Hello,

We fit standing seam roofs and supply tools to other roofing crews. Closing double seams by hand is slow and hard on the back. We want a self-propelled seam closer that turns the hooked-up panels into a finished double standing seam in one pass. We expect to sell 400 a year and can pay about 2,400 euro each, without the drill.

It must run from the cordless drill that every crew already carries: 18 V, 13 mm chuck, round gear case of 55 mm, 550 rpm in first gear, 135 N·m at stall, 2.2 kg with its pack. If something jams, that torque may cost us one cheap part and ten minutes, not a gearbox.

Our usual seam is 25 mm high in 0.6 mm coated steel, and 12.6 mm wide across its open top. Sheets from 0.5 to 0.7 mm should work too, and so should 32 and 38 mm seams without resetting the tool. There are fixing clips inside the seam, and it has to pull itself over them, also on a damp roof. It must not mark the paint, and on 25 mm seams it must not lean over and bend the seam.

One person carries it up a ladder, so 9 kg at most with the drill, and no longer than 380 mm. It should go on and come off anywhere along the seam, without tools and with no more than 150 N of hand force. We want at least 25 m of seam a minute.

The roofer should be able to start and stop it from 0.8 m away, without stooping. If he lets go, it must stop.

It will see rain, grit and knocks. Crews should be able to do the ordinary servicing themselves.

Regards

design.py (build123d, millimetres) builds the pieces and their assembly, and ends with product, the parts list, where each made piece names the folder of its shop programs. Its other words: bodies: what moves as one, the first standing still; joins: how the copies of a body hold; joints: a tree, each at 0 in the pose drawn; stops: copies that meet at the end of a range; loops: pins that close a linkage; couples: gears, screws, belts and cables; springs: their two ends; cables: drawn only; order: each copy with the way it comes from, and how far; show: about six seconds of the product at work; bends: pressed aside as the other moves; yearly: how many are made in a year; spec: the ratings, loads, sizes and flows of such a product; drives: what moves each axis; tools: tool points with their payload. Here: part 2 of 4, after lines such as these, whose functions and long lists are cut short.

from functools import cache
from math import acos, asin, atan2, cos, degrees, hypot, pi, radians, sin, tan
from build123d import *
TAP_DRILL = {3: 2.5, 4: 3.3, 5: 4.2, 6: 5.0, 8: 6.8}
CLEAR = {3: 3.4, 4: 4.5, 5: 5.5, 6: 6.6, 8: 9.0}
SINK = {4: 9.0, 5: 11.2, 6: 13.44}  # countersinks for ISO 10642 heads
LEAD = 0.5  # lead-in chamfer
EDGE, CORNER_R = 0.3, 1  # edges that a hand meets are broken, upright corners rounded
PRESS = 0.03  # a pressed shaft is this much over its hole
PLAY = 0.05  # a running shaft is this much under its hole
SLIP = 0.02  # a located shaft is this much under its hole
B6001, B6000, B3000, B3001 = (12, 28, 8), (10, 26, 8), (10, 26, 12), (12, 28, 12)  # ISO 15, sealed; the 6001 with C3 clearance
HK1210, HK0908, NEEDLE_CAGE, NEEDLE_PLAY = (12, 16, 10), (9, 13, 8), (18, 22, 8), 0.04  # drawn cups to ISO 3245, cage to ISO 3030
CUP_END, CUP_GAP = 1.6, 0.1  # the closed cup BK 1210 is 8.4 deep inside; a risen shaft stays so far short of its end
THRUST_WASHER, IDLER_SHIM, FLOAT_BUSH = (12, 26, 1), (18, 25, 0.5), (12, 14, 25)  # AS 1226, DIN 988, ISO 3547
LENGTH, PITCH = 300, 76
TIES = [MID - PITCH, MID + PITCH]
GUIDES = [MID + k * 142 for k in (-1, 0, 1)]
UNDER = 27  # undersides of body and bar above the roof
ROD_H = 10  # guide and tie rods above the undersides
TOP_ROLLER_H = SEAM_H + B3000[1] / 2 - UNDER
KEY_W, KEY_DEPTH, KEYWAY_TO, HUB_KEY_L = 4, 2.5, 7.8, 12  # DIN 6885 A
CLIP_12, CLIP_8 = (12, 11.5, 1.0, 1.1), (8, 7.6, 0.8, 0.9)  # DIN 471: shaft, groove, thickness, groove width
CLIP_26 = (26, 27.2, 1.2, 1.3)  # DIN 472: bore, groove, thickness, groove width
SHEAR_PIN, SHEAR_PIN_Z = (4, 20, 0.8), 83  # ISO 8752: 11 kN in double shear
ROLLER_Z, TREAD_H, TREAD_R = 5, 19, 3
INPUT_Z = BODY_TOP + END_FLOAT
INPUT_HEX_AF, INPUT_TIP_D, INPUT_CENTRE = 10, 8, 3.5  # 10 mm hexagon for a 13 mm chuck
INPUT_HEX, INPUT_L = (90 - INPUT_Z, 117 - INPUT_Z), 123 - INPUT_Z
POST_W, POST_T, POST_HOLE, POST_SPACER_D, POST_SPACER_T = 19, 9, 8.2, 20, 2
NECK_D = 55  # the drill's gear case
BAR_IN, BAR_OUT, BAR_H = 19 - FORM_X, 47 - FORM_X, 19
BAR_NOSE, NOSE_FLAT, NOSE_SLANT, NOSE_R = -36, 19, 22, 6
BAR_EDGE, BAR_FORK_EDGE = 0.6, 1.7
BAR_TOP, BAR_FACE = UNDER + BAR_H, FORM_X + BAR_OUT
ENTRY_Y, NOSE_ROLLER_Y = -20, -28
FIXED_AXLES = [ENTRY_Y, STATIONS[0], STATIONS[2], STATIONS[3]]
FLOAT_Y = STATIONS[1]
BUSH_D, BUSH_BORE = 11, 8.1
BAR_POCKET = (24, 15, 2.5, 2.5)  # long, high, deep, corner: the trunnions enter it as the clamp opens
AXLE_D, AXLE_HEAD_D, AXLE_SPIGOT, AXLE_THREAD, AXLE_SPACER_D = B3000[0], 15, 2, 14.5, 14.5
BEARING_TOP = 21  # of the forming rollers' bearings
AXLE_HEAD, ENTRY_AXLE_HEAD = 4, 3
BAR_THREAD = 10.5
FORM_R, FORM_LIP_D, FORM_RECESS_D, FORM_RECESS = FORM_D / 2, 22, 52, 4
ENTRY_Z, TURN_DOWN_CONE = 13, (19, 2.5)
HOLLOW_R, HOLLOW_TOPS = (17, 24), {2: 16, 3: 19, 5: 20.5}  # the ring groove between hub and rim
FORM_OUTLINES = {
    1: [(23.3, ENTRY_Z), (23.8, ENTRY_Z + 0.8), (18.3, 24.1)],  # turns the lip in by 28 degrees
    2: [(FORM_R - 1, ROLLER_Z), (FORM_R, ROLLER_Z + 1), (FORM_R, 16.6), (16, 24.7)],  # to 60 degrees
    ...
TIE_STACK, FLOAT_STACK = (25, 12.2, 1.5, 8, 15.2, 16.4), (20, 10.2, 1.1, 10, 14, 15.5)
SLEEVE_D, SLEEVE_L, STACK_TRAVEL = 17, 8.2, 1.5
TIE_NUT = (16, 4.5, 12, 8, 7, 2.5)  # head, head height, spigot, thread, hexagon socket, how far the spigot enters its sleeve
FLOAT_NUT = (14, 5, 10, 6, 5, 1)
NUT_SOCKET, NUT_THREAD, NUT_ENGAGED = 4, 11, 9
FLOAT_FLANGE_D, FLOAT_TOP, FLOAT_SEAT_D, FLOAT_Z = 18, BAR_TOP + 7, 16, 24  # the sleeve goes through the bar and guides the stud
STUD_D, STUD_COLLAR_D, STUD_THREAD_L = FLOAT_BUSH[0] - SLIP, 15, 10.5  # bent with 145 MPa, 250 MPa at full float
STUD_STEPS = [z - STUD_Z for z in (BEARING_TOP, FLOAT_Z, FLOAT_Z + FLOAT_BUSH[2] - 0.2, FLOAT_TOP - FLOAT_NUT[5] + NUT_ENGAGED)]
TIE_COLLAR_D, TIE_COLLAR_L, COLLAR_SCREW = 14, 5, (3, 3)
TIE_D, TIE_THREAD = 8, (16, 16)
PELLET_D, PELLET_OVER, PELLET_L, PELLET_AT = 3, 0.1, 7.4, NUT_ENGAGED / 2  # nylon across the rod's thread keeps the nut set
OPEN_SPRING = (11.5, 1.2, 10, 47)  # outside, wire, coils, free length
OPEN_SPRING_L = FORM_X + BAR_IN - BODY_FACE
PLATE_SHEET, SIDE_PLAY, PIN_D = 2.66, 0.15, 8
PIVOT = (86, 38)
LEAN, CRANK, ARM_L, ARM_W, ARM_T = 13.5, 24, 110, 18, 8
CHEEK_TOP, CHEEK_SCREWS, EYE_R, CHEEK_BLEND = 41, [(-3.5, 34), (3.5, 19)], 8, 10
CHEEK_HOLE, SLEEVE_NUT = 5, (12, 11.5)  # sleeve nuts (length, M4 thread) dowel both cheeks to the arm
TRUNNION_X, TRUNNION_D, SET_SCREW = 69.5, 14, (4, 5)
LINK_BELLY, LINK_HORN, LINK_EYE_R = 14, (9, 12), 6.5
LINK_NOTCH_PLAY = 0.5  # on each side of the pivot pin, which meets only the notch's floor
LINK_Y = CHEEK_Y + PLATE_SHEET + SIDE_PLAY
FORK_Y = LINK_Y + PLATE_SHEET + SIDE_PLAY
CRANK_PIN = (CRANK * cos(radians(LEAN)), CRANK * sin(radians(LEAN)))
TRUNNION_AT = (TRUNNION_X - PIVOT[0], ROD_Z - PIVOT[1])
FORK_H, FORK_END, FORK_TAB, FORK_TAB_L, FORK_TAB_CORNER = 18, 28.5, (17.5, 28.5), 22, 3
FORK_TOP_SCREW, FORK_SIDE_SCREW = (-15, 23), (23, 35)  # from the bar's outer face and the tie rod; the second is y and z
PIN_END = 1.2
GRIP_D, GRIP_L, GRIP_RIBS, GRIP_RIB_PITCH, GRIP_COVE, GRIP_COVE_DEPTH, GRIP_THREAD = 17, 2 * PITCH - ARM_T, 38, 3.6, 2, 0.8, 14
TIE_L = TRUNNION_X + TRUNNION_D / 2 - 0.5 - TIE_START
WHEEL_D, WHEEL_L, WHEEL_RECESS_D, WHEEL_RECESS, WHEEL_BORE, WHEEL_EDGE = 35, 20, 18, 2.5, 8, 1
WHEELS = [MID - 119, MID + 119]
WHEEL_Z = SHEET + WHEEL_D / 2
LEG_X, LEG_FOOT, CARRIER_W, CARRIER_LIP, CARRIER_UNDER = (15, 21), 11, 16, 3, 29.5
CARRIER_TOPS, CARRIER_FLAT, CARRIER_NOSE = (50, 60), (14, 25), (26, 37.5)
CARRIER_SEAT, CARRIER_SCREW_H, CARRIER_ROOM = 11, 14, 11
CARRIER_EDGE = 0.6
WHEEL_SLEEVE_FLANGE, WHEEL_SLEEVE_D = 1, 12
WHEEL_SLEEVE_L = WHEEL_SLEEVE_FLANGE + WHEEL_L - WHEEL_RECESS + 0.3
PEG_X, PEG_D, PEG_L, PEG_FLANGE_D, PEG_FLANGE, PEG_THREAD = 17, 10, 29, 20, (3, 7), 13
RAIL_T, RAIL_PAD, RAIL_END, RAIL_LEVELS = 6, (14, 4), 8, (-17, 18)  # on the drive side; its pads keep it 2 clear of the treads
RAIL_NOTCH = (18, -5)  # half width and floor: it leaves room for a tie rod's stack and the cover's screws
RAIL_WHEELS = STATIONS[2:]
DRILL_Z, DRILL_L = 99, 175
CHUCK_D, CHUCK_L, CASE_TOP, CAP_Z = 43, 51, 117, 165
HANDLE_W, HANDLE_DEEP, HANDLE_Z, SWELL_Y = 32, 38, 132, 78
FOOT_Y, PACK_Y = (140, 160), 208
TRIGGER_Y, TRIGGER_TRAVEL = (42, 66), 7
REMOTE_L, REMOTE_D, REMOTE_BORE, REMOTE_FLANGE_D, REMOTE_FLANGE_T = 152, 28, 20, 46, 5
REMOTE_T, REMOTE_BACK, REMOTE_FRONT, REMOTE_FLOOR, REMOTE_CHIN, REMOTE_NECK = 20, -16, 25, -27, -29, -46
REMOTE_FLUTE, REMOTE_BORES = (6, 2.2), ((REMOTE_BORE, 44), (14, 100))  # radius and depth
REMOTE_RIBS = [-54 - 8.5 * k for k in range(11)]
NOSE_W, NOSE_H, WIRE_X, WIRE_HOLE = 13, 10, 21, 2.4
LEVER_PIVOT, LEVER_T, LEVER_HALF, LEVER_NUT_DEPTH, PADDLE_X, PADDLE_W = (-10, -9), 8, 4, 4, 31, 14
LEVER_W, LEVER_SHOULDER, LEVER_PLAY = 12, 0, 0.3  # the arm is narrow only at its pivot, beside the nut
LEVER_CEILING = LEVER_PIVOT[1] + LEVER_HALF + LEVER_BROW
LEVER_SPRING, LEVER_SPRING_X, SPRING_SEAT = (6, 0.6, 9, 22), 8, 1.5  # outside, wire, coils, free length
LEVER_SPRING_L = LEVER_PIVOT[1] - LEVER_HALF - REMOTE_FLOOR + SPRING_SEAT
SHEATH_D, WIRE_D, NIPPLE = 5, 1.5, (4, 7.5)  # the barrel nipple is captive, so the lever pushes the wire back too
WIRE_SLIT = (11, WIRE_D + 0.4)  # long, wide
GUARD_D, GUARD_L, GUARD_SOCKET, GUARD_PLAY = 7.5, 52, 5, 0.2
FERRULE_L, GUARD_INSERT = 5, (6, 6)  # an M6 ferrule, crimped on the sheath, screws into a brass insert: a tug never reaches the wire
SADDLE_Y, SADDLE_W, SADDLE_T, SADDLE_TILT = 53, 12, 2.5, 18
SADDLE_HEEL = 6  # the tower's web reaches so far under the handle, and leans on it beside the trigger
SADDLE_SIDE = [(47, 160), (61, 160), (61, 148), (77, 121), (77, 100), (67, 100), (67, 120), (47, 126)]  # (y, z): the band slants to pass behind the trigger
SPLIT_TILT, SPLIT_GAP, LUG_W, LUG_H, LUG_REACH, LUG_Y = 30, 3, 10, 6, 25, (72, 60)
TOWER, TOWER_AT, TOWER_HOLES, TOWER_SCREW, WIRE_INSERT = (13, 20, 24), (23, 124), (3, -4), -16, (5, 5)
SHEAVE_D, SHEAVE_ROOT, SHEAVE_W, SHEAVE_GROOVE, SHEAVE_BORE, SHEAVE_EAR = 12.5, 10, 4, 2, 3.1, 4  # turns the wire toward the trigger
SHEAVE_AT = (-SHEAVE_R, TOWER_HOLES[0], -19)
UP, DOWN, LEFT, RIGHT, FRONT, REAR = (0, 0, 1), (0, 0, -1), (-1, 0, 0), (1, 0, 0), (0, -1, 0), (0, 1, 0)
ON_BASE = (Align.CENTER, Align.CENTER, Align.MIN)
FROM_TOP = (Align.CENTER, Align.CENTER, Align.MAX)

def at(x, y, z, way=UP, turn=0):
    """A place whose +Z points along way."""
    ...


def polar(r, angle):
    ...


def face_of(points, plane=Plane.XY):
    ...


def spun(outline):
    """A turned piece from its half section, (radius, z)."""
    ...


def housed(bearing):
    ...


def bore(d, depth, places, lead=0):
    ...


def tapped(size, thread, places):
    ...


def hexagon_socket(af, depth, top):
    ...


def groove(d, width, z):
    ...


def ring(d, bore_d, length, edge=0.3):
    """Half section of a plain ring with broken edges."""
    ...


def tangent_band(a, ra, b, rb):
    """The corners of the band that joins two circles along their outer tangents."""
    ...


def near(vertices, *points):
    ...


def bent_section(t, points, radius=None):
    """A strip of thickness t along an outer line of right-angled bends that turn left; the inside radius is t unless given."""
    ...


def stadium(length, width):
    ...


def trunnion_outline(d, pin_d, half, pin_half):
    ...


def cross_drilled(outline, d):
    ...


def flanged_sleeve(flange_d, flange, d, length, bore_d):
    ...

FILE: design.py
# Forming half

def bar_outline():
    with BuildSketch() as outline:
        add(face_of([(BAR_IN, BAR_NOSE), (BAR_IN + NOSE_FLAT, BAR_NOSE), (BAR_OUT, BAR_NOSE + NOSE_SLANT), (BAR_OUT, LENGTH), (BAR_IN, LENGTH)]))
        fillet(near(outline.vertices(), (BAR_IN + NOSE_FLAT, BAR_NOSE)), NOSE_R)
        fillet(near(outline.vertices(), (BAR_IN, BAR_NOSE), (BAR_IN, LENGTH), (BAR_OUT, LENGTH)), CORNER_R)
    return outline.sketch


BAR_TOP_SCREWS = [(BAR_OUT + FORK_TOP_SCREW[0], y + s * FORK_TOP_SCREW[1]) for y in TIES for s in (-1, 1)]
BAR_SIDE_SCREWS = [(y + s * FORK_SIDE_SCREW[0], FORK_SIDE_SCREW[1] - UNDER) for y in TIES for s in (-1, 1)]
CARRIER_SCREWS = [(y, CARRIER_SCREW_H) for y in WHEELS]


def bar_pockets():
    """In (y, z)."""
    with BuildSketch() as pockets:
        with Locations(*[(y, ROD_H - 1) for y in TIES]):
            RectangleRounded(*BAR_POCKET[:2], BAR_POCKET[3])
    return pockets.sketch


def make_forming_bar():
    outer = lambda spots: [at(BAR_OUT, y, z, RIGHT) for y, z in spots]
    below = lambda spots: [at(0, y, 0, DOWN) for y in spots]
    with BuildPart() as bar:
        extrude(bar_outline(), BAR_H)
        chamfer(bar.edges().group_by(Axis.Z)[-1], BAR_EDGE)
        chamfer(bar.edges().group_by(Axis.Z)[0], EDGE)
        edge = face_of([(BAR_OUT - BAR_FORK_EDGE, BAR_H), (BAR_OUT, BAR_H - BAR_FORK_EDGE), (BAR_OUT, BAR_H)], Plane.XZ)  # clears the forks' bends
        extrude(edge, 2 * LENGTH, both=True, mode=Mode.SUBTRACT)
        bore(BUSH_D, BAR_OUT - BAR_IN, outer((y, ROD_H) for y in GUIDES), 0.3)
        bore(CLEAR[8], BAR_OUT - BAR_IN, outer((y, ROD_H) for y in TIES))
        extrude(Plane.YZ.offset(BAR_OUT) * bar_pockets(), BAR_POCKET[2], dir=LEFT, mode=Mode.SUBTRACT)
        bore(FLOAT_SEAT_D, BAR_H, [at(0, FLOAT_Y, BAR_H)], 0.3)
        bore(AXLE_D, AXLE_SPIGOT, below(FIXED_AXLES), 0.3)
        tapped(6, AXLE_THREAD, below(FIXED_AXLES))
        tapped(6, BAR_THREAD, [at(BAR_IN, NOSE_ROLLER_Y, TOP_ROLLER_H, LEFT), *outer(CARRIER_SCREWS)])
        tapped(4, BAR_THREAD - 1, [at(x, y, BAR_H) for x, y in BAR_TOP_SCREWS] + outer(BAR_SIDE_SCREWS))
    return bar.part


GUIDE_BUSH = ring(BUSH_D + PRESS, BUSH_BORE, BAR_OUT - BAR_IN)


def make_guide_bush():
    return spun(GUIDE_BUSH)


FORM_BEARINGS = {1: B6000, 2: B3000, 3: B3001, 4: B3000, 5: B3000}
BEARING_Z = BEARING_TOP - B3000[2]


def form_roller(number):
    """Half section, with the rim's underside at z = 0. The bearing's shoulder takes the seam's thrust: it lies above the bearing,
    but under it in roller 4, which the seam pushes up."""
    outline = FORM_OUTLINES[number]
    foot, top, seat, lip = outline[0][1], outline[-1][1], housed(FORM_BEARINGS[number]) / 2, FORM_LIP_D / 2
    if number == 4:
        inside = [(seat + LEAD, top), (seat, top - LEAD), (seat, BEARING_Z), (lip, BEARING_Z), (lip, foot + TURN_DOWN_CONE[1]), (TURN_DOWN_CONE[0], foot)]
    else:
        mouth = [(seat, foot + LEAD), (seat + LEAD, foot)] if number == 1 else [
            (seat, foot + FORM_RECESS + LEAD), (seat + LEAD, foot + FORM_RECESS), (FORM_RECESS_D / 2 - 2, foot + FORM_RECESS), (FORM_RECESS_D / 2, foot)]
        inside = [(lip, top), (lip, BEARING_TOP), (seat, BEARING_TOP), *mouth]
    return [(r, z - foot) for r, z in [*outline, *inside]]


def hollow_roller(number):
    with BuildPart() as roller:
        add(spun(form_roller(number)))
        with BuildSketch():
            Circle(HOLLOW_R[1])
            Circle(HOLLOW_R[0], mode=Mode.SUBTRACT)
        extrude(amount=HOLLOW_TOPS[number] - ROLLER_Z, mode=Mode.SUBTRACT)
    return roller.part


def make_entry_roller():
    return spun(form_roller(1))


def make_tuck_roller():
    return hollow_roller(2)


def make_single_lock_roller():
    return hollow_roller(3)


def make_turn_down_roller():
    with BuildPart() as roller:
        add(spun(form_roller(4)))
        with Locations((0, 0, BEARING_TOP - ROLLER_Z)):  # the circlip's groove
            Cylinder(CLIP_26[1] / 2, CLIP_26[3], align=ON_BASE, mode=Mode.SUBTRACT)
    return roller.part


def make_double_lock_roller():
    return hollow_roller(5)


def form_axle(head, bearing):
    length, r = head + bearing[2] + UNDER - BEARING_TOP + AXLE_SPIGOT - 0.2, (AXLE_D - SLIP) / 2
    return [(SINK[6] / 2, 0), (AXLE_HEAD_D / 2, 0), (AXLE_HEAD_D / 2, head), (r, head), (r, length - 0.3), (r - 0.3, length), (CLEAR[6] / 2, length), (CLEAR[6] / 2, (SINK[6] - CLEAR[6]) / 2)]


FORM_AXLE, ENTRY_AXLE = form_axle(AXLE_HEAD, B3000), form_axle(ENTRY_AXLE_HEAD, B6000)
AXLE_SPACER = ring(AXLE_SPACER_D, AXLE_D + 0.1, UNDER - BEARING_TOP)


def make_roller_axle():
    return spun(FORM_AXLE)


def make_entry_axle():
    return spun(ENTRY_AXLE)


def make_axle_spacer():
    return spun(AXLE_SPACER)


FLOAT_STUD = [(0, 0), (STUD_D / 2 - LEAD, 0), (STUD_D / 2, LEAD), (STUD_D / 2, STUD_STEPS[0]), (STUD_COLLAR_D / 2, STUD_STEPS[0]), (STUD_COLLAR_D / 2, STUD_STEPS[1]),
              (STUD_D / 2, STUD_STEPS[1]), (STUD_D / 2, STUD_STEPS[2] - LEAD), (STUD_D / 2 - LEAD, STUD_STEPS[2]), (3, STUD_STEPS[2]), (3, STUD_STEPS[3] - 0.7), (2.3, STUD_STEPS[3]), (0, STUD_STEPS[3])]
STUD_THREAD = 10


def make_floating_stud():  # M6 at both ends
    with BuildPart() as stud:
        add(spun(FLOAT_STUD))
        tapped(6, STUD_THREAD, [at(0, 0, 0, DOWN)])
    return stud.part


def sleeve_top(nut, d, length):
    """The nut's spigot runs in the recess, whose floor ends the stack's travel."""
    recess, floor = (nut[2] + 0.1) / 2, length - nut[5] - STACK_TRAVEL
    return [(d / 2, length - 0.3), (d / 2 - 0.3, length), (recess, length), (recess, floor), (CLEAR[nut[3]] / 2, floor)]


STACK_SLEEVE = [(CLEAR[8] / 2, 0), (SLEEVE_D / 2 - 0.3, 0), (SLEEVE_D / 2, 0.3), *sleeve_top(TIE_NUT, SLEEVE_D, SLEEVE_L)]
FLOAT_SEAT_R = (FLOAT_SEAT_D + PRESS) / 2
FLOAT_SLEEVE = [(FLOAT_BUSH[1] / 2 + 0.2, 0), (FLOAT_SEAT_R - 0.3, 0), (FLOAT_SEAT_R, 1), (FLOAT_SEAT_R, BAR_TOP - FLOAT_Z), (FLOAT_FLANGE_D / 2, BAR_TOP - FLOAT_Z),
                *sleeve_top(FLOAT_NUT, FLOAT_FLANGE_D, FLOAT_TOP - FLOAT_Z), (CLEAR[6] / 2, FLOAT_BUSH[2]), (FLOAT_BUSH[1] / 2, FLOAT_BUSH[2]), (FLOAT_BUSH[1] / 2, LEAD)]


def make_stack_sleeve():
    return spun(STACK_SLEEVE)


def make_float_sleeve():
    return spun(FLOAT_SLEEVE)


def spigot_end(nut, stack):
    return -stack[4] - nut[5]


def stack_nut_outline(nut, stack):
    """The spigot guides all the discs and enters the sleeve; the head bears at z = 0."""
    head, high, spigot, size = nut[:4]
    end, core = spigot_end(nut, stack), TAP_DRILL[size] / 2
    return [(core, end), (spigot / 2 - LEAD, end), (spigot / 2, end + LEAD), (spigot / 2, 0), (head / 2, 0), (head / 2, high - 2), (head / 2 - 2.5, high), (core, high)]


def stack_nut(nut, stack):
    with BuildPart() as piece:
        add(spun(stack_nut_outline(nut, stack)))
        bore(nut[3], NUT_THREAD, [at(0, 0, spigot_end(nut, stack), DOWN)])
        hexagon_socket(nut[4], NUT_SOCKET, nut[1])
    return piece.part


def make_pressure_nut():
    return stack_nut(TIE_NUT, TIE_STACK)


def make_float_nut():
    return stack_nut(FLOAT_NUT, FLOAT_STACK)


TIE_ROD = [(0, 0), (TIE_D / 2 - 0.8, 0), (TIE_D / 2, 0.8), (TIE_D / 2, TIE_L - 0.8), (TIE_D / 2 - 0.8, TIE_L), (0, TIE_L)]


def make_tie_rod():  # M8 at both ends
    with BuildPart() as rod:
        add(spun(TIE_ROD))
        bore(PELLET_D, TIE_D, [at(TIE_D / 2, 0, PELLET_AT, RIGHT)])
    return rod.part


TIE_COLLAR = ring(TIE_COLLAR_D, TIE_D + 0.1, TIE_COLLAR_L)


def make_tie_collar():
    with BuildPart() as collar:
        add(spun(TIE_COLLAR))
        bore(COLLAR_SCREW[0], TIE_COLLAR_D / 2, [at(TIE_COLLAR_D / 2, 0, TIE_COLLAR_L / 2, RIGHT)])  # M3
    return collar.part


TRUNNION = trunnion_outline(TRUNNION_D, PIN_D - PLAY, LINK_Y - SIDE_PLAY / 2, FORK_Y - SIDE_PLAY)


def make_trunnion():  # M8 across, and an M4 set screw that locks the tie rod
    with BuildPart() as trunnion:
        add(cross_drilled(TRUNNION, TIE_D))
        bore(SET_SCREW[0], TRUNNION[-1][1], [at(0, 0, TRUNNION[-1][1])])
    return trunnion.part


FORK_REACH = PIVOT[0] - BAR_FACE
FORK_EDGES = (PIVOT[1] - FORK_H / 2 - 1, PIVOT[1] + FORK_H / 2)
FORK_PLATE_TOP = BAR_TOP - 2 * PLATE_SHEET


def make_rear_fork():
    """Origin: the bar's outer face, in line with the tie rod, at the roof's level."""
    t, (low, high) = PLATE_SHEET, FORK_EDGES
    arm = bent_section(t, [(0, FORK_END), (0, FORK_Y), (FORK_REACH + FORK_H / 2, FORK_Y)])
    tab = bent_section(t, [(t, low), (t, BAR_TOP + t), (-FORK_TAB_L, BAR_TOP + t)])
    with BuildPart() as fork:
        extrude(arm.moved(Pos(0, 0, low)), high - low, dir=UP)
        with BuildSketch(Plane.XZ):
            add(face_of([(-t, low), (3 * t, low), (FORK_REACH, low + 1), (FORK_REACH, high), (-t, high)]))
            with Locations((FORK_REACH, PIVOT[1])):
                Circle(FORK_H / 2)
        extrude(amount=FORK_END, both=True, mode=Mode.INTERSECT)
        with Locations((0, FORK_Y + 2 * t, FORK_PLATE_TOP)):  # relief between the two bends
            Box(4 * t, FORK_END, FORK_H, align=(Align.CENTER, Align.MIN, Align.MIN), mode=Mode.SUBTRACT)
        extrude(Plane.XZ.offset(-FORK_TAB[0]) * tab, FORK_TAB[1] - FORK_TAB[0], dir=REAR)
        chamfer(fork.edges().filter_by(Axis.Z).group_by(Axis.X)[0], FORK_TAB_CORNER)
        bore(PIN_D, t, [at(FORK_REACH, FORK_Y, PIVOT[1], FRONT)])
        bore(CLEAR[4], t, [at(*FORK_TOP_SCREW, BAR_TOP + t), at(t, *FORK_SIDE_SCREW, RIGHT)])
    return fork.part


def make_front_fork():
    with BuildPart() as fork:
        add(mirror(make_rear_fork(), Plane.XZ, mode=Mode.PRIVATE))
    return fork.part


def link_outline():
    """Origin: the pivot, with the clamp shut. The link dips under the pivot pin, and its notch is the stop past centre."""
    notch, notch_r = polar(LINK_NOTCH_PLAY, 90 + LEAN), (PIN_D - PLAY) / 2 + LINK_NOTCH_PLAY
    with BuildSketch() as outline:
        Circle(LINK_BELLY)
        for eye, r in ((CRANK_PIN, EYE_R), (TRUNNION_AT, LINK_EYE_R)):
            with Locations(eye):
                Circle(r)
            add(face_of(tangent_band((0, 0), LINK_BELLY, eye, r)))
        back = TRUNNION_AT[1] + LINK_EYE_R
        add(face_of([(-40, back), (LINK_HORN[0] - 5, back), LINK_HORN, (CRANK_PIN[0], CRANK_PIN[1] + EYE_R), (CRANK_PIN[0], 30), (-40, 30)]), mode=Mode.SUBTRACT)
        add(face_of(tangent_band(notch, notch_r, (-1, 20), 8)), mode=Mode.SUBTRACT)
        with Locations(notch):
            Circle(notch_r, mode=Mode.SUBTRACT)
    return outline.sketch


def make_toggle_link():
    with BuildPart() as link:
        extrude(link_outline(), PLATE_SHEET)
        bore(PIN_D, PLATE_SHEET, [at(*eye, PLATE_SHEET) for eye in (CRANK_PIN, TRUNNION_AT)])
    return link.part


def cheek_outline():
    half = ARM_W / 2
    with BuildSketch() as outline:
        add(face_of([(-half, 0), (0, -half), (CRANK, -EYE_R), (CRANK, EYE_R), (half, EYE_R), (half, CHEEK_TOP), (-half, CHEEK_TOP)]))
        fillet(near(outline.vertices(), (half, EYE_R)), CHEEK_BLEND)
        fillet(outline.vertices().group_by(Axis.Y)[-1], 1.5)
        Circle(half)
        with Locations((CRANK, 0)):
            Circle(EYE_R)
    return outline.sketch


def make_handle_cheek():
    with BuildPart() as cheek:
        extrude(cheek_outline(), PLATE_SHEET)
        bore(PIN_D, PLATE_SHEET, [at(x, 0, PLATE_SHEET) for x in (0, CRANK)])
        bore(CHEEK_HOLE, PLATE_SHEET, [at(x, y, PLATE_SHEET) for x, y in CHEEK_SCREWS])
    return cheek.part


def make_handle_arm():
    with BuildPart() as arm:
        extrude(stadium(ARM_L, ARM_W), ARM_T)
        chamfer(arm.edges().filter_by(Plane.XY), BAR_EDGE)
        bore(PIN_D, ARM_T, [at(0, 0, ARM_T)])
        bore(POST_HOLE, ARM_T, [at(0, ARM_L, ARM_T)])
        bore(CHEEK_HOLE, ARM_T, [at(x, y, ARM_T) for x, y in CHEEK_SCREWS])
    return arm.part


GRIP = [(0, 0), (GRIP_D / 2 - LEAD, 0), (GRIP_D / 2, LEAD), (GRIP_D / 2, GRIP_L - LEAD), (GRIP_D / 2 - LEAD, GRIP_L), (0, GRIP_L)]
GRIP_COVES = [GRIP_L / 2 + (k - (GRIP_RIBS - 1) / 2) * GRIP_RIB_PITCH for k in range(GRIP_RIBS)]


def make_handle_grip():
    with BuildPart() as grip:
        with BuildSketch(Plane.XZ):
            add(face_of(GRIP))
            with Locations(*[(GRIP_D / 2 - GRIP_COVE_DEPTH + GRIP_COVE / 2, z) for z in GRIP_COVES]):
                Circle(GRIP_COVE / 2, mode=Mode.SUBTRACT)
        revolve(axis=Axis.Z)
        tapped(8, GRIP_THREAD, [at(0, 0, 0, DOWN), at(0, 0, GRIP_L)])
    return grip.part


CRANK_SPACER = ring(2 * EYE_R + 1, PIN_D + 0.1, ARM_T - PLAY, LEAD)


def make_crank_spacer():
    return spun(CRANK_SPACER)


PIVOT_SPAN, CRANK_SPAN = FORK_Y + PLATE_SHEET, LINK_Y + PLATE_SHEET


def pin_outline(span):
    r, end = (PIN_D - PLAY) / 2, span + CLIP_8[3] + PIN_END
    return [(0, -end), (r - 0.4, -end), (r, 0.4 - end), (r, end - 0.4), (r - 0.4, end), (0, end)]


def clipped_pin(span):
    with BuildPart() as pin:
        add(spun(pin_outline(span)))
        for z in (span, -span - CLIP_8[3]):
            groove(CLIP_8[1], CLIP_8[3], z)
    return pin.part


def make_pivot_pin():
    return clipped_pin(PIVOT_SPAN)


def make_crank_pin():
    return clipped_pin(CRANK_SPAN)


# Extension kit

def carrier_outline(top, flat):
    """The side of a wheel bracket, in (x, z). Its lip lies on the bar and keeps it from turning."""
    with BuildSketch() as outline:
        add(face_of([(0, CARRIER_UNDER), (LEG_X[0], CARRIER_UNDER), (LEG_X[0], LEG_FOOT), (LEG_X[1], LEG_FOOT), (LEG_X[1], CARRIER_NOSE[1] - 3), CARRIER_NOSE,
                     (flat, top), (-CARRIER_LIP - 1, top), (-CARRIER_LIP - 1, BAR_TOP), (0, BAR_TOP)]))
        fillet(near(outline.vertices(), (LEG_X[0], CARRIER_UNDER), (0, BAR_TOP), (LEG_X[1], CARRIER_NOSE[1] - 3)), 2.5)
    return outline.sketch


def wheel_bracket(top, flat):
    with BuildPart() as bracket:
        extrude(Plane.XZ * carrier_outline(top, flat), CARRIER_W / 2, both=True)
        chamfer(bracket.edges().filter_by(Plane.XZ).filter_by(lambda e: abs(e.center().Y) > 1), CARRIER_EDGE)
        bore(CLEAR[6], 30, [at(-1, 0, UNDER + CARRIER_SCREW_H, LEFT)])
        bore(CARRIER_ROOM, 30, [at(CARRIER_SEAT, 0, UNDER + CARRIER_SCREW_H, LEFT)])
        bore(5, LEG_X[1] - LEG_X[0], [at(LEG_X[1], 0, WHEEL_Z, RIGHT)])  # M5
    return bracket.part


def make_front_wheel_bracket():
    return wheel_bracket(CARRIER_TOPS[0], CARRIER_FLAT[0])


def make_rear_wheel_bracket():
    with BuildPart() as bracket:
        add(wheel_bracket(CARRIER_TOPS[1], CARRIER_FLAT[1]))
        bore(6, CARRIER_TOPS[1] - UNDER - CARRIER_SCREW_H, [at(PEG_X, 0, CARRIER_TOPS[1])])  # M6, into the counterbore
    return bracket.part


SUPPORT_WHEEL = [(WHEEL_BORE / 2, 0), (WHEEL_D / 2 - WHEEL_EDGE, 0), (WHEEL_D / 2, WHEEL_EDGE), (WHEEL_D / 2, WHEEL_L - WHEEL_EDGE), (WHEEL_D / 2 - WHEEL_EDGE, WHEEL_L), (WHEEL_RECESS_D / 2 + 1, WHEEL_L),
                 (WHEEL_RECESS_D / 2, WHEEL_L - 1), (WHEEL_RECESS_D / 2, WHEEL_L - WHEEL_RECESS), (WHEEL_BORE / 2, WHEEL_L - WHEEL_RECESS)]
WHEEL_SLEEVE = flanged_sleeve(WHEEL_SLEEVE_D, WHEEL_SLEEVE_FLANGE, WHEEL_BORE - 0.1, WHEEL_SLEEVE_L, 5.2)


def make_support_wheel():
    return spun(SUPPORT_WHEEL)


def make_wheel_sleeve():
    return spun(WHEEL_SLEEVE)


def rail_outline():
    (low, high), (half, floor), tie = RAIL_LEVELS, RAIL_NOTCH, TIES[1]
    front, rear = GUIDES[1] - RAIL_END, GUIDES[2] + RAIL_END
    with BuildSketch() as outline:
        add(face_of([(front, low), (rear, low), (rear, high), (tie + half, high), (tie + half, floor), (tie - half, floor), (tie - half, high), (front, high)]))
        fillet(outline.vertices(), 3)
    return outline.sketch


def make_wheel_rail():
    """Carries the drive side's wheels. Its outer face is z = 0, and its pads lie on the cover."""
    with BuildPart() as rail:
        extrude(rail_outline(), RAIL_T, dir=UP)
        chamfer(rail.edges().filter_by(Plane.XY), BAR_EDGE)
        with Locations(*[(y, ROD_H, RAIL_T) for y in GUIDES[1:]]):
            Cylinder(RAIL_PAD[0] / 2, RAIL_PAD[1], align=ON_BASE)
        bore(CLEAR[8], RAIL_T + RAIL_PAD[1], [at(y, ROD_H, RAIL_T + RAIL_PAD[1]) for y in GUIDES[1:]])
        bore(5, RAIL_T, [at(y, WHEEL_Z - UNDER, RAIL_T) for y in RAIL_WHEELS])  # M5
    return rail.part


REMOTE_PEG = [(0, -PEG_THREAD), (2.3, -PEG_THREAD), (3, 0.7 - PEG_THREAD), (3, 0), (PEG_D / 2 + 2, 0), (PEG_FLANGE_D / 2, PEG_FLANGE[0]), (PEG_FLANGE_D / 2, PEG_FLANGE[1] - 1),
              (PEG_D / 2, PEG_FLANGE[1] + 3), (PEG_D / 2, PEG_L - 1), (PEG_D / 2 - 1, PEG_L), (0, PEG_L)]


PEG_RELIEF = (4.6, 1.5)  # of its M6 thread


def make_remote_peg():
    with BuildPart() as peg:
        add(spun(REMOTE_PEG))
        groove(*PEG_RELIEF, -PEG_RELIEF[1])
    return peg.part


def guard_socket(mouth):
    """For the guard's ferrule, and under it the insert that it screws into."""
    bore(GUARD_D + 2 * GUARD_PLAY, GUARD_L + GUARD_SOCKET, [mouth * Pos(0, 0, GUARD_L)])
    bore(GUARD_INSERT[0] + 1, GUARD_SOCKET + GUARD_INSERT[1], [mouth])


def nut_pocket(af, depth, place):
    with BuildSketch(place) as pocket:
        RegularPolygon(af / 2 + 0.1, 6, major_radius=False, rotation=30)
    extrude(pocket.sketch, -depth, mode=Mode.SUBTRACT)


def make_remote_housing():
    r, flange, foot = REMOTE_D / 2, REMOTE_FLANGE_D / 2, REMOTE_FLANGE_T - REMOTE_L
    with BuildPart() as housing:
        with BuildSketch(Plane.XZ) as grip:
            add(face_of([(0, REMOTE_NECK + 8), (REMOTE_T / 2 - 1, REMOTE_NECK + 8), (r, REMOTE_NECK - 1), (r, foot + 14), (r + 2.5, foot), (flange, foot), (flange, -REMOTE_L), (0, -REMOTE_L)]))
            fillet(grip.vertices().group_by(Axis.X)[-1], 2)
            with Locations(*[(r + 0.7, z) for z in REMOTE_RIBS[:-1]]):
                Circle(1.4, mode=Mode.SUBTRACT)
        revolve(axis=Axis.Z)
        flat = face_of([(r - 2, REMOTE_NECK - 52), (r + 2, REMOTE_NECK - 58), (r + 2, REMOTE_NECK + 4), (r - 2, REMOTE_NECK + 4)], Plane.XZ)  # for the fingers
        extrude(flat, r, both=True, mode=Mode.SUBTRACT)
        bore(2 * REMOTE_FLUTE[0], 58, [at(r - 2 + REMOTE_FLUTE[0] - REMOTE_FLUTE[1], 0, REMOTE_NECK + 4)])
        with BuildPart() as head:
            side = face_of([(REMOTE_BACK, 0), (REMOTE_BACK, REMOTE_NECK + 8), (3 - r, REMOTE_NECK), (r - 3, REMOTE_NECK), (REMOTE_FRONT, REMOTE_CHIN), (REMOTE_FRONT, 0)], Plane.XZ)
            extrude(side, REMOTE_T / 2, both=True)
            chamfer(head.edges().filter_by(Axis.Z).group_by(Axis.X)[-1], 2)
            fillet(head.edges().filter_by(Axis.Z).group_by(Axis.X)[0], 3.5)
        with BuildPart() as nose:
            with Locations((WIRE_X, 0, -2)):
                Box(NOSE_W + 2, NOSE_W, NOSE_H + 2, align=ON_BASE)
            chamfer(nose.edges().filter_by(Axis.Z), 2)
        for back, width in ((REMOTE_BACK + 1.5, LEVER_T), (LEVER_SHOULDER - 3, LEVER_W)):
            slot = face_of([(back, LEVER_CEILING), (PADDLE_X, LEVER_CEILING), (PADDLE_X, REMOTE_FLOOR), (back, REMOTE_FLOOR)], Plane.XZ)
            extrude(slot, width / 2 + LEVER_PLAY, both=True, mode=Mode.SUBTRACT)
        for d, depth in REMOTE_BORES:
            bore(d, depth, [at(0, 0, -REMOTE_L, DOWN)], 2)
        guard_socket(at(WIRE_X, 0, NOSE_H))
        bore(WIRE_HOLE, 2 * NOSE_H, [at(WIRE_X, 0, NOSE_H)])
        bore(LEVER_SPRING[0] + 0.6, SPRING_SEAT, [at(LEVER_SPRING_X, 0, REMOTE_FLOOR)])
        bore(CLEAR[3], REMOTE_T, [at(LEVER_PIVOT[0], REMOTE_T / 2, LEVER_PIVOT[1], REAR)])
        nut_pocket(5.5, LEVER_NUT_DEPTH, at(LEVER_PIVOT[0], -REMOTE_T / 2, LEVER_PIVOT[1], FRONT))
    return housing.part


def make_remote_lever():
    (x, z), top = LEVER_PIVOT, LEVER_PIVOT[1] + LEVER_HALF
    with BuildPart() as lever:
        with BuildSketch(Plane.XZ):
            with Locations(((x + PADDLE_X) / 2, z)):
                SlotCenterToCenter(PADDLE_X - x, 2 * LEVER_HALF)
        extrude(amount=LEVER_T / 2, both=True)
        brow = [(PADDLE_X, top), (REMOTE_FRONT, LEVER_CEILING), (WIRE_X - NOSE_W / 2, LEVER_CEILING), (LEVER_SHOULDER, top)]
        extrude(face_of([(LEVER_SHOULDER, z - LEVER_HALF), (PADDLE_X, z - LEVER_HALF), *brow], Plane.XZ), LEVER_W / 2, both=True)
        with BuildSketch(Plane.XZ) as paddle:
            add(face_of([(PADDLE_X + dx, top - dz) for dx, dz in ((0, 0), (0, 30), (9, 46), (22, 54), (25, 49), (14, 41), (7, 27), (7, 3), (4, 0))]))
            fillet(paddle.vertices().group_by(Axis.Y)[0] + paddle.vertices().group_by(Axis.X)[-1], 2)
        extrude(amount=PADDLE_W / 2, both=True)
        fillet(lever.edges().filter_by(Axis.Y).sort_by_distance((PADDLE_X, 0, z - LEVER_HALF))[0], 1.5)
        with Locations((LEVER_SPRING_X, 0, z - LEVER_HALF)):  # the spring's pip
            Cone(1.6, 2.1, SPRING_SEAT, align=FROM_TOP)
        bore(CLEAR[3], LEVER_T, [at(x, LEVER_T / 2, z, REAR)])
        bore(NIPPLE[0] + 0.3, (LEVER_W + NIPPLE[1]) / 2 + LEVER_PLAY, [at(WIRE_X, LEVER_W / 2, z, REAR)])  # blind, for the wire's nipple
        with BuildSketch(Plane.XY.offset(z)):  # the wire swings in one slot and is hooked in through the other
            with Locations((WIRE_X, 0)):
                SlotOverall(*WIRE_SLIT)
                Rectangle(WIRE_SLIT[1], LEVER_W, align=(Align.CENTER, Align.MIN))
        extrude(amount=LEVER_CEILING - z, mode=Mode.SUBTRACT)
    return lever.part


def handle_section(grow=0):
    """The drill's handle where the saddle sits, in (x, z)."""
    with BuildSketch() as section:
        with Locations((0, HANDLE_Z)):
            SlotOverall(HANDLE_DEEP + 2 * grow, HANDLE_W + 2 * grow, rotation=90)
    return section.sketch


TOWER_PLACE = Pos(TOWER_AT[0], SADDLE_Y, TOWER_AT[1]) * Rot(-SADDLE_TILT, 0, 0)
WIRE_CLAMP = TOWER_PLACE * at(TOWER[0] / 2, TOWER_HOLES[1], TOWER_SCREW, RIGHT)


SHEAVE_PLACE = TOWER_PLACE * at(*SHEAVE_AT, REAR)
SPLIT = Pos(0, 0, HANDLE_Z) * Rot(0, 90 - SPLIT_TILT, 0)  # its +Z points into the saddle, its +X to the lug behind the trigger
LUGS = [SPLIT * Pos(side * LUG_REACH, y, 0) for side, y in zip((1, -1), LUG_Y)]
LUG_TOP, LUG_NUT = SPLIT_GAP / 2 + LUG_H, 3.2

def half_band(side):
    """The saddle's half of the band (side 1) or the cap's (-1), with its two lugs."""
    with BuildPart() as band:
        extrude(Plane.XZ * handle_section(SADDLE_T), SWELL_Y, dir=REAR)
        extrude(face_of(SADDLE_SIDE, Plane.YZ), HANDLE_W, both=True, mode=Mode.INTERSECT)
        for lug, inward in zip(LUGS, (-1, 1)):
            with BuildSketch(lug) as outline:
                with Locations((inward * LUG_W / 2, 0)):
                    RectangleRounded(2 * LUG_W, LUG_W, 2)
            extrude(outline.sketch, LUG_TOP, both=True)
        extrude(Plane.XZ * handle_section(), SWELL_Y, dir=REAR, mode=Mode.SUBTRACT)
        split(bisect_by=Plane(SPLIT).offset(side * SPLIT_GAP / 2), keep=Keep.TOP if side > 0 else Keep.BOTTOM)
        bore(CLEAR[4], 2 * LUG_TOP, [lug * Pos(0, 0, LUG_TOP) for lug in LUGS])
    return band.part


def make_trigger_saddle():
    """In the drill's coordinates."""
    with BuildPart() as saddle:
        add(half_band(1))
        for lug in LUGS:
            nut_pocket(7, LUG_NUT, lug * Pos(0, 0, LUG_TOP))
        with BuildPart() as tower:
            with Locations(TOWER_PLACE):
                Box(*TOWER, align=FROM_TOP)
            chamfer(tower.edges().filter_by(lambda e: abs(e.length - TOWER[2]) < 0.01), 2)
        with Locations((HANDLE_W / 2 - SADDLE_HEEL, SADDLE_Y, HANDLE_Z + 5)):  # web
            Box(SADDLE_HEEL + SADDLE_T + 1.5, SADDLE_W, 22, align=(Align.MIN, Align.CENTER, Align.MAX))
        extrude(Plane.XZ * handle_section(), SWELL_Y, dir=REAR, mode=Mode.SUBTRACT)
        with Locations(SHEAVE_PLACE * Pos(0, 0, -SHEAVE_AT[1])):
            Cylinder(SHEAVE_EAR, TOWER[1])
            Cylinder(CLEAR[3] / 2, TOWER[1], mode=Mode.SUBTRACT)
        with Locations(SHEAVE_PLACE):
            Cylinder(SHEAVE_D / 2 + LEAD, SHEAVE_W + 0.6, mode=Mode.SUBTRACT)
        guard_socket(TOWER_PLACE * Pos(0, TOWER_HOLES[0], 0))
        bore(WIRE_HOLE, TOWER[2] + 12, [TOWER_PLACE * Pos(0, y, 12) for y in TOWER_HOLES])
        bore(WIRE_INSERT[0] + 1, WIRE_INSERT[1], [WIRE_CLAMP])  # an M5 screw in a brass insert clamps the wire
        bore(5.2, TOWER[0] / 2 + 1, [WIRE_CLAMP])
    return saddle.part


def make_saddle_cap():
    return half_band(-1)


SHEAVE = [(r, z - SHEAVE_W / 2) for r, z in ring(SHEAVE_D, SHEAVE_BORE, SHEAVE_W, 0.2)]


def make_wire_sheave():
    with BuildPart() as sheave:
        with BuildSketch(Plane.XZ):
            add(face_of(SHEAVE))
            with Locations((SHEAVE_D / 2, 0)):
                SlotOverall(SHEAVE_D - SHEAVE_ROOT, SHEAVE_GROOVE, mode=Mode.SUBTRACT)
        revolve(axis=Axis.Z)
    return sheave.part


# Bought: the cordless drill, with its pack

def rounded_section(z, width, y0, y1, r):
    with BuildSketch(Plane.XY.offset(z)) as section:
        with Locations((0, (y0 + y1) / 2)):
            RectangleRounded(width, y1 - y0, r)
    return section.sketch


def cross_section(y, width, z0, z1, r):
    with BuildSketch(Plane.XZ.offset(-y)) as section:
        with Locations((0, (z0 + z1) / 2)):
            RectangleRounded(width, z1 - z0, r)
    return section.sketch


def lofted(section, rows, ruled=True):
    with BuildPart() as body:
        loft([section(*row) for row in rows], ruled=ruled)
    return body.part


def make_drill_chuck():
    r = CHUCK_D / 2
    with BuildPart() as chuck:
        add(spun([(0, 0), (14, 0), (15.5, 1.5), (17.5, 12), (18.5, 12), (r - 0.5, 21), (r, 21), (r, 23), (r - 0.5, 23), (r - 0.5, 24), (r, 24.5), (r, CHUCK_L - 4), (r - 1.5, CHUCK_L - 3), (r - 1.5, CHUCK_L - 0.5),
                  (7, CHUCK_L - 0.5), (7, CHUCK_L + 10), (0, CHUCK_L + 10)]))
        with BuildSketch(Plane.XY.offset(26)):
            with PolarLocations(r, 36):
                Rectangle(0.5, 0.5, rotation=45)
        extrude(amount=19, mode=Mode.SUBTRACT)
        with BuildSketch():
            RegularPolygon(INPUT_HEX_AF / 2, 6, major_radius=False)
        extrude(amount=INPUT_Z + INPUT_L - DRILL_Z, mode=Mode.SUBTRACT)
    return chuck.part


def make_drill_gear_case():
    r = NECK_D / 2
    with BuildPart() as case:
        add(spun([(7.05, CHUCK_L), (r - 4, CHUCK_L), (r - 2, CHUCK_L + 3), (r - 0.7, CHUCK_L + 31), (r - 2, CHUCK_L + 31), (r - 2, CHUCK_L + 32), (r, CHUCK_L + 32), (r, CASE_TOP), (0, CASE_TOP), (0, CHUCK_L + 10), (7.05, CHUCK_L + 10)]))
        for z, high, depth, count, width in ((CHUCK_L + 4, 22, 2.2, 12, 5), (CHUCK_L + 34, 12, 1, 10, 4)):  # grips of the clutch collar and the mode ring
            with BuildSketch(Plane.XY.offset(z)):
                with PolarLocations(r, count):
                    Rectangle(2 * depth, width)
            extrude(amount=high, mode=Mode.SUBTRACT)
    return case.part


CAP_SCREWS = [(s * 19.5, y) for s in (-1, 1) for y in (-22, 19)]
SWITCH_BOX = (20, 8, 10)
CAP_SECTION, LOBE_SECTION, LOBE_X = (50, -28, 26, 17), (51, -28, 26, 9), 15
HOUSING_ROWS = [(CASE_TOP, 56, -33, 29, 17), (CASE_TOP + 11, 54, -32, 28, 19), (CASE_TOP + 14, 52, -29, 28, 20), (CASE_TOP + 27, 50, -28, 27, 19), (CAP_Z, *CAP_SECTION)]
CAP_ROWS = [(CAP_Z, *CAP_SECTION), (CAP_Z + 6, *CAP_SECTION), (DRILL_L, 44, -23, 22, 19)]
FOOT_ROWS = [(FOOT_Y[0], 54, 85, 164, 6), (FOOT_Y[0] + 6, 62, 81, 166, 8), (FOOT_Y[1], 64, 83, 167, 8)]
PARTING_W, REVERSE_AT, REVERSE_BUTTON = 0.4, (34, 95), (10, 6, 32)


def parting_line(outline):
    """The joint of the drill's half shells, along an outline in (y, z)."""
    with BuildSketch(Plane.YZ) as line:
        with BuildLine():
            Polyline(*outline)
        trace(line_width=2 * PARTING_W)
    extrude(line.sketch, PARTING_W / 2, both=True, mode=Mode.SUBTRACT)


def corner_lobes(low, high, slant=0):
    """They stand round the cap's four screws, and run out downward in a facet."""
    with BuildPart() as lobes:
        extrude(rounded_section(low, *LOBE_SECTION), high - low)
        with BuildSketch(Plane.XZ):
            for s in (-1, 1):
                add(face_of([(s * LOBE_X, low), (s * LOBE_SECTION[0] / 2, low + slant), (s * LOBE_SECTION[0] / 2, high), (s * LOBE_X, high)][::s]))
        extrude(amount=NECK_D, both=True, mode=Mode.INTERSECT)
    return lobes.part


def reverse_button(grow=0):
    with BuildSketch(Plane.YZ) as section:
        with Locations(REVERSE_AT):
            SlotOverall(REVERSE_BUTTON[0] + 2 * grow, REVERSE_BUTTON[1] + 2 * grow, rotation=90)
    return section.sketch


def make_drill_housing():
    with BuildPart() as housing:
        add(lofted(rounded_section, HOUSING_ROWS))
        add(lofted(cross_section, [(18, 42, CASE_TOP, 162, 14), (30, 36, CASE_TOP, 156, 15), (TRIGGER_Y[0] - 2, HANDLE_W, CASE_TOP, HANDLE_Z + HANDLE_DEEP / 2, 15)]))
        add(corner_lobes(CASE_TOP + 28, CAP_Z, 12))
        with Locations((0, 0, CAP_Z)):
            Cylinder(20, DRILL_L - CAP_Z + 1, align=ON_BASE)
        parting_line([(y, z) for z, _, y, *_ in HOUSING_ROWS])
        with Locations(at(0, -28, CASE_TOP + 23, RIGHT)):  # the boss of a housing screw
            Cylinder(4, 24)
        bore(5, 3, [at(12, -28.5, CASE_TOP + 23, RIGHT)])
        with Locations((0, -31, CASE_TOP)):
            Box(*SWITCH_BOX, align=ON_BASE, mode=Mode.SUBTRACT)
        with Locations(*[Pos(s * 19.5, -24.5, CASE_TOP + 1) * Rot(0, 0, s * 45) for s in (-1, 1)]):  # pads over the gear case's screws
            Box(10, 10, 11, align=ON_BASE)
            with Locations((0, -5, 2.5)):
                Box(6, 2, 2, mode=Mode.SUBTRACT)
        with BuildSketch(Plane.YZ):  # raised side panels, with a tooth at each end of the vents
            add(face_of([(-13, CASE_TOP + 2), (13, CASE_TOP + 2), (18, CAP_Z - 6), (16, CAP_Z), (14, CAP_Z - 6), (-11, CAP_Z - 6), (-13, CAP_Z), (-15, CAP_Z - 6)]))
        extrude(amount=27.5, both=True)
        with Locations(*[(s * 25.5, y, CAP_Z - 3) for s in (-1, 1) for y in (-6.5, 1.5, 9.5)]):  # vents
            Box(4, 7, 3, mode=Mode.SUBTRACT)
        with BuildSketch(Plane.YZ):  # the neck in front of the trigger
            add(face_of([(NECK_D / 2 + 0.5, CASE_TOP + 2), (NECK_D / 2 + 0.5, 78), (34, 76), (TRIGGER_Y[0] - 2, 88), (TRIGGER_Y[0] - 2, CASE_TOP + 2)]))
        extrude(amount=12, both=True)
        extrude(reverse_button(0.1), 12, both=True, mode=Mode.SUBTRACT)
    return housing.part


def make_drill_reverse_button():
    with BuildPart() as button:
        extrude(reverse_button(), REVERSE_BUTTON[2] / 2, both=True)
        chamfer(button.edges().filter_by(Plane.YZ), 1)
    return button.part


def make_drill_speed_switch():
    with BuildPart() as switch:
        with Locations((0, -29.5, CASE_TOP)):
            Box(SWITCH_BOX[0] - 1, 5, SWITCH_BOX[2] - 1, align=ON_BASE)
        with Locations((0, -32, CASE_TOP)):
            Box(SWITCH_BOX[0] - 1, 3, 2.5, align=ON_BASE)
            Box(1.5, 2, SWITCH_BOX[2] - 1, align=ON_BASE)
    return switch.part


def make_drill_cap():
    with BuildPart() as cap:
        add(lofted(rounded_section, CAP_ROWS))
        add(corner_lobes(CAP_Z, CAP_Z + 6))
        parting_line([(y, z) for z, _, y, *_ in CAP_ROWS])
        with Locations((0, 0, CAP_Z)):
            Cylinder(20, DRILL_L, align=ON_BASE, mode=Mode.SUBTRACT)
        with Locations(*[(x, y, CAP_Z + 4) for x, y in CAP_SCREWS]):
            Cylinder(3.2, 10, align=ON_BASE, mode=Mode.SUBTRACT)
            Cylinder(2.5, 2.5, align=ON_BASE)
    return cap.part


def make_drill_grip():
    z0, z1 = HANDLE_Z - HANDLE_DEEP / 2, HANDLE_Z + HANDLE_DEEP / 2
    with BuildPart() as grip:
        extrude(Plane.XZ.offset(2 - TRIGGER_Y[0]) * handle_section(), SWELL_Y - TRIGGER_Y[0] + 2, dir=REAR)
        add(lofted(cross_section, [(SWELL_Y, HANDLE_W - 1, z0 + 0.5, z1 - 0.5, 15), (92, HANDLE_W + 3, z0 - 1, z1 + 5, 17), (108, HANDLE_W + 3, z0 + 2, z1 + 6, 17), (122, HANDLE_W + 1, z0 + 4, z1 + 5, 16),
                                   (FOOT_Y[0] - 7, HANDLE_W + 6, z0 + 1, z1 + 7, 16)], ruled=False))
        add(lofted(cross_section, [(FOOT_Y[0] - 7, 44, z0 - 5, z1 + 10, 7), (FOOT_Y[0] - 4, 51, z0 - 9, z1 + 13, 6), (FOOT_Y[0], 52, z0 - 9, z1 + 13, 6)]))
        extrude(face_of([(SWELL_Y + 6, 134), (92, 133), (108, 140), (105, 143)], Plane.YZ), HANDLE_W / 2 + 2, both=True)  # a ridge on each side
        with Locations((0, sum(TRIGGER_Y) / 2, z0 - 1)):  # the trigger's way
            Box(16.4, TRIGGER_Y[1] - TRIGGER_Y[0] + 0.4, TRIGGER_TRAVEL + 7, align=ON_BASE, mode=Mode.SUBTRACT)
    return grip.part


def make_drill_trigger():
    top = HANDLE_Z - HANDLE_DEEP / 2 + 6
    with BuildPart() as trigger:
        with BuildSketch(Plane.YZ) as side:
            add(face_of([(TRIGGER_Y[0], top), (TRIGGER_Y[0], top - 26), (SADDLE_Y - 4, top - 23), (TRIGGER_Y[1], top - 27), (TRIGGER_Y[1], top)]))
            fillet(near(side.vertices(), (SADDLE_Y - 4, top - 23)), 12)
        extrude(amount=8, both=True)
        fillet(trigger.edges().filter_by(Plane.YZ).filter_by(lambda e: abs(e.center().X) > 1 and e.center().Z < top - 1), 3)
    return trigger.part


def make_drill_foot():
    with BuildPart() as foot:
        add(lofted(cross_section, FOOT_ROWS))
        with Locations((0, FOOT_Y[0], 99)):  # a step under the grip
            Box(44, 2, 9)
        parting_line([(y, top) for y, _, _, top, _ in FOOT_ROWS])
        parting_line([(FOOT_Y[0] - 1, 94), (FOOT_Y[0] - 1, 104)])
        extrude(face_of([(-5, FOOT_Y[0]), (5, FOOT_Y[0]), (0, FOOT_Y[0] + 7)], Plane.XY.offset(163)), 5, mode=Mode.SUBTRACT)  # notch
        with Locations(*[(s * 30.5, FOOT_Y[0] + 3.5, 140) for s in (-1, 1)]):  # side recesses
            Box(6, 4, 18, mode=Mode.SUBTRACT)
        with BuildSketch(Plane.YZ):  # cheeks over the pack's rails
            add(face_of([(FOOT_Y[0] + 5, 87), (FOOT_Y[1], 92), (FOOT_Y[1], 120), (FOOT_Y[1] - 4, 125), (FOOT_Y[0] + 6, 111)]))
        extrude(amount=35, both=True)
        with BuildSketch(Plane.YZ):  # seats of the belt clip
            with Locations((FOOT_Y[1] - 6, 146)):
                RectangleRounded(10, 26, 3)
        extrude(amount=35.5, both=True)
        bore(3, 3, [at(s * 35.5, FOOT_Y[1] - 6, z, side) for s, side in ((-1, LEFT), (1, RIGHT)) for z in (144, 152)])
        with Locations((0, FOOT_Y[0], 86)):  # lamp
            Box(22, 4, 10, mode=Mode.SUBTRACT)
    return foot.part


PACK_HALF, PACK_NOSE_HALF = 38.5, 32
PACK_LATCH = [(FOOT_Y[0] - 5, 80), (FOOT_Y[1] - 1, 81), (FOOT_Y[1] - 1, 60), (FOOT_Y[0] + 6, 62)]


def make_battery_pack():
    with BuildPart() as pack:
        add(lofted(cross_section, [(FOOT_Y[1], 72, 57, 165, 8), (FOOT_Y[1] + 4, 2 * PACK_HALF, 55, 163, 9), (PACK_Y - 12, 2 * PACK_HALF, 55, 160, 9), (PACK_Y - 11, 2 * PACK_HALF + 2, 56, 160, 9),
                                   (PACK_Y - 3, 2 * PACK_HALF + 2, 58, 159, 9), (PACK_Y, 72, 62, 156, 8)]))
        with BuildSketch(Plane.YZ):  # the nose with the charge gauge
            add(face_of([(FOOT_Y[1], 80.5), (FOOT_Y[0] - 7, 80.5), (FOOT_Y[0] - 6, 72), (FOOT_Y[0] + 6, 59), (FOOT_Y[1], 57.5)]))
        extrude(amount=PACK_NOSE_HALF, both=True)
        gauge = Plane((0, FOOT_Y[0], 65.5), x_dir=RIGHT, z_dir=(0, -13, -12))
        with Locations(gauge):
            Box(52, 12, 1.2, mode=Mode.SUBTRACT)
            with Locations(*[(x, 0, -0.5) for x in (-14, -8, -2, 4, 14)]):
                Cylinder(2, 1.2)
        for side in (-1, 1):  # label fields
            field = face_of([(FOOT_Y[1] + 8, 66), (PACK_Y - 17, 78), (PACK_Y - 17, 139), (FOOT_Y[1] + 18, 148), (FOOT_Y[1] + 8, 148)], Plane.YZ.offset(side * PACK_HALF))
            extrude(field, 0.8, both=True, mode=Mode.SUBTRACT)
        with Locations(*[(s * (PACK_HALF + 1), PACK_Y - 6, z) for s in (-1, 1) for z in (78, 109, 140)]):  # notches of the bumper
            Box(3, 12, 7, mode=Mode.SUBTRACT)
    return pack.part


def make_battery_latch():
    with BuildPart() as latch:
        extrude(face_of(PACK_LATCH, Plane.YZ), 2.5, both=True)
        chamfer(latch.edges().filter_by(Plane.YZ), 1)
    return latch.part


# Bought: standard parts

SCREW_HEADS = {"button": {3: (5.7, 1.65, 2), 4: (7.6, 2.2, 2.5), 5: (9.5, 2.75, 3), 6: (10.5, 3.3, 4), 8: (14, 4.4, 5)},
               "cap": {3: (5.5, 3, 2.5), 4: (7, 4, 3), 5: (8.5, 5, 4), 6: (10, 6, 5)}, "sunk": {4: (8.96, 2.48, 2.5), 5: (11.2, 3.1, 3), 6: (13.44, 3.72, 4)}}


@cache
def make_screw(kind, size, length):
    (d, high, key), r = SCREW_HEADS[kind][size], size / 2
    tip = [(0, -length), (0.8 * r, -length), (r, 0.2 * r - length)]
    head = {"button": [(r, 0), (d / 2, 0), (d / 2, 0.15 * high), (0.45 * d, 0.4 * high), (0.34 * d, 0.76 * high), (0.21 * d + 0.1, high), (0, high)],
            "cap": [(r, 0), (d / 2, 0), (d / 2, 0.9 * high), (0.45 * d, high), (0, high)], "sunk": [(r, -high), (d / 2, 0), (0, 0)]}[kind]
    with BuildPart() as screw:
        add(spun(tip + head))
        hexagon_socket(key, 0.6 * high, head[-1][1])
    return screw.part


@cache
def make_nut(size, locking=True):
    af, high, collar = {3: (5.5, 2.4, 1.6), 4: (7, 3.2, 1.8), 8: (13, 6.8, 2.4)}[size]
    with BuildPart() as nut:
        with BuildSketch():
            RegularPolygon(af / 2, 6, major_radius=False)
        extrude(amount=high)
        if locking:
            with Locations((0, 0, high)):  # holds the locking ring
                Cone(0.47 * af, 0.4 * af, collar, align=ON_BASE)
        Cylinder(size / 2, 4 * high, mode=Mode.SUBTRACT)
    return nut.part


@cache
def make_flat_ring(bore_d, d, t):
    return spun([(bore_d / 2, 0), (d / 2, 0), (d / 2, t), (bore_d / 2, t)])


def make_washer(size):
    return make_flat_ring(*{5: (5.3, 10, 1), 6: (6.4, 12, 1.6)}[size])


def make_loose_ring(sizes):
    return make_flat_ring(sizes[0] + PLAY, *sizes[1:])


@cache
def make_needle_bearing(bearing, closed=False):
    bore_d, d, width = bearing
    with BuildPart() as cup:
        add(spun(ring(d, bore_d + NEEDLE_PLAY, width)))
        if closed:
            with Locations((0, 0, width)):
                Cylinder(bore_d / 2 + 1, CUP_END, align=FROM_TOP)
    return cup.part


def make_stud_bush():
    return spun(ring(FLOAT_BUSH[1] + PRESS, FLOAT_BUSH[0] + PRESS, FLOAT_BUSH[2], 0.2))


def make_shear_pin():
    d, length, wall = SHEAR_PIN
    with BuildPart() as pin:
        add(spun([(r, z - length / 2) for r, z in ring(d + PRESS, d - 2 * wall, length, 0.2)]))
        with Locations((d / 2, 0, 0)):
            Box(d, 0.3, length, mode=Mode.SUBTRACT)
    return pin.part


@cache
def make_set_screw(size, length):
    with BuildPart() as screw:
        add(spun([(0, -length), (size / 2 - LEAD, -length), (size / 2, LEAD - length), (size / 2, 0), (0, 0)]))
        hexagon_socket(size / 2, size / 2, 0)
    return screw.part


def make_nipple():
    with BuildPart() as nipple:
        Cylinder(NIPPLE[0] / 2, NIPPLE[1], rotation=(90, 0, 0))
        Cylinder(WIRE_D / 2, NIPPLE[0], mode=Mode.SUBTRACT)
    return nipple.part


def make_pellet():
    with BuildPart() as pellet:
        Cylinder((PELLET_D + PELLET_OVER) / 2, PELLET_L)
    return pellet.part


def make_sleeve_nut():
    length, thread = SLEEVE_NUT
    with BuildPart() as nut:
        add(make_screw("button", 4, length))
        Cylinder((CHEEK_HOLE - SLIP) / 2, length, align=FROM_TOP)
        bore(4, thread, [at(0, 0, -length, DOWN)])
    return nut.part


@cache
def make_insert(size, length):
    return spun([(size / 2, 0), ((size + 1) / 2, 0), ((size + 1) / 2, -length), (size / 2, -length)])


@cache
def make_dowel(d, length):
    return spun([(0, 0), (0.4 * d, 0), (d / 2, d / 10), (d / 2, length - d / 10), (0.4 * d, length), (0, length)])


@cache
def make_inner_ring(bearing):
    bore_d, d, width = bearing
    lower = [(bore_d / 2, 0.3), (bore_d / 2 + 0.3, 0), ((bore_d + 0.32 * (d - bore_d)) / 2, 0)]
    return spun(lower + [(r, width - z) for r, z in lower[::-1]])


@cache
def make_outer_ring(bearing):
    """With balls and seals; the seals lie a little under the faces."""
    bore_d, d, width = bearing
    seal, race = (bore_d + 0.32 * (d - bore_d)) / 2 + 0.05, (d - 0.24 * (d - bore_d)) / 2
    lower = [(seal, 0.3), (race, 0.3), (race, 0), (d / 2 - 0.3, 0), (d / 2, 0.3)]
    return spun(lower + [(r, width - z) for r, z in lower[::-1]])


@cache
def make_key(length):
    with BuildPart() as key:
        with BuildSketch(Plane.YZ):
            SlotOverall(length, KEY_W, rotation=90)
        extrude(amount=KEY_W)
    return key.part


@cache
def make_circlip(clip):
    shaft, seat, t, _ = clip
    with BuildPart() as circlip:
        with BuildSketch():
            with Locations((-0.4, 0)):
                Circle(seat / 2 + 1.3)
            lugs = [polar(seat / 2 + 1.6, s * 200 / shaft) for s in (-1, 1)]
            with Locations(*lugs):
                Circle(1.4)
                Circle(0.6, mode=Mode.SUBTRACT)
            Circle(seat / 2, mode=Mode.SUBTRACT)
            with Locations((seat / 2, 0)):
                Rectangle(shaft, 1.2, mode=Mode.SUBTRACT)
        extrude(amount=t)
    return circlip.part


def make_bore_circlip(clip):
    bore_d, seat, t, _ = clip
    with BuildPart() as circlip:
        with BuildSketch():
            Circle(seat / 2)
            with Locations((0.6, 0)):
                Circle(seat / 2 - 2.2, mode=Mode.SUBTRACT)
            with Locations(*[polar(bore_d / 2 - 1.7, s * 24) for s in (-1, 1)]):
                Circle(2)
                Circle(1, mode=Mode.SUBTRACT)
            with Locations((seat / 2, 0)):
                Rectangle(bore_d / 2, 5, mode=Mode.SUBTRACT)
        extrude(amount=t)
    return circlip.part


def make_disc_stack(stack):
    """Discs set in turn, the first and the last on their inner edges."""
    d, bore_d, t, discs, length, _ = stack
    step = length / discs
    outer, inner = [], []
    for k in range(discs // 2):
        z = 2 * k * step
        outer += [(bore_d / 2 + 0.6, z), (d / 2 - 0.3, z + step - t + 0.15), (d / 2, z + step - t + 0.5), (d / 2, z + step + t - 0.5), (d / 2 - 0.3, z + step + t - 0.15)]
    return spun([(bore_d / 2, 0), *outer, (bore_d / 2 + 0.6, length), (bore_d / 2, length)])


def coil(spring, length):
    d, wire = spring[:2]
    return spun([(d / 2 - wire, 0), (d / 2, 0), (d / 2, length), (d / 2 - wire, length)])


def make_opening_spring():
    return coil(OPEN_SPRING, OPEN_SPRING_L)


def make_lever_spring():
    return coil(LEVER_SPRING, LEVER_SPRING_L)


def make_cable_guard():
    """Origin: the ferrule's shoulder."""
    r, step, (size, thread) = GUARD_D / 2, 2, GUARD_INSERT
    coils = [(radius, FERRULE_L + k * step + dz) for k in range(int((GUARD_L - FERRULE_L) / step)) for radius, dz in ((r, 0.2), (r - 0.8, 0.6), (r - 0.8, 1), (r, 1.4))]
    ferrule = [(SHEATH_D / 2 + 0.1, FERRULE_L + 4), (SHEATH_D / 2, FERRULE_L + 4), (SHEATH_D / 2, 1), (WIRE_HOLE / 2, 1), (WIRE_HOLE / 2, LEAD - thread), (size / 2, LEAD - thread), (size / 2, 0), (r, 0)]
    return spun([*ferrule, *coils, (r, GUARD_L), (SHEATH_D / 2 + 0.1, GUARD_L)])
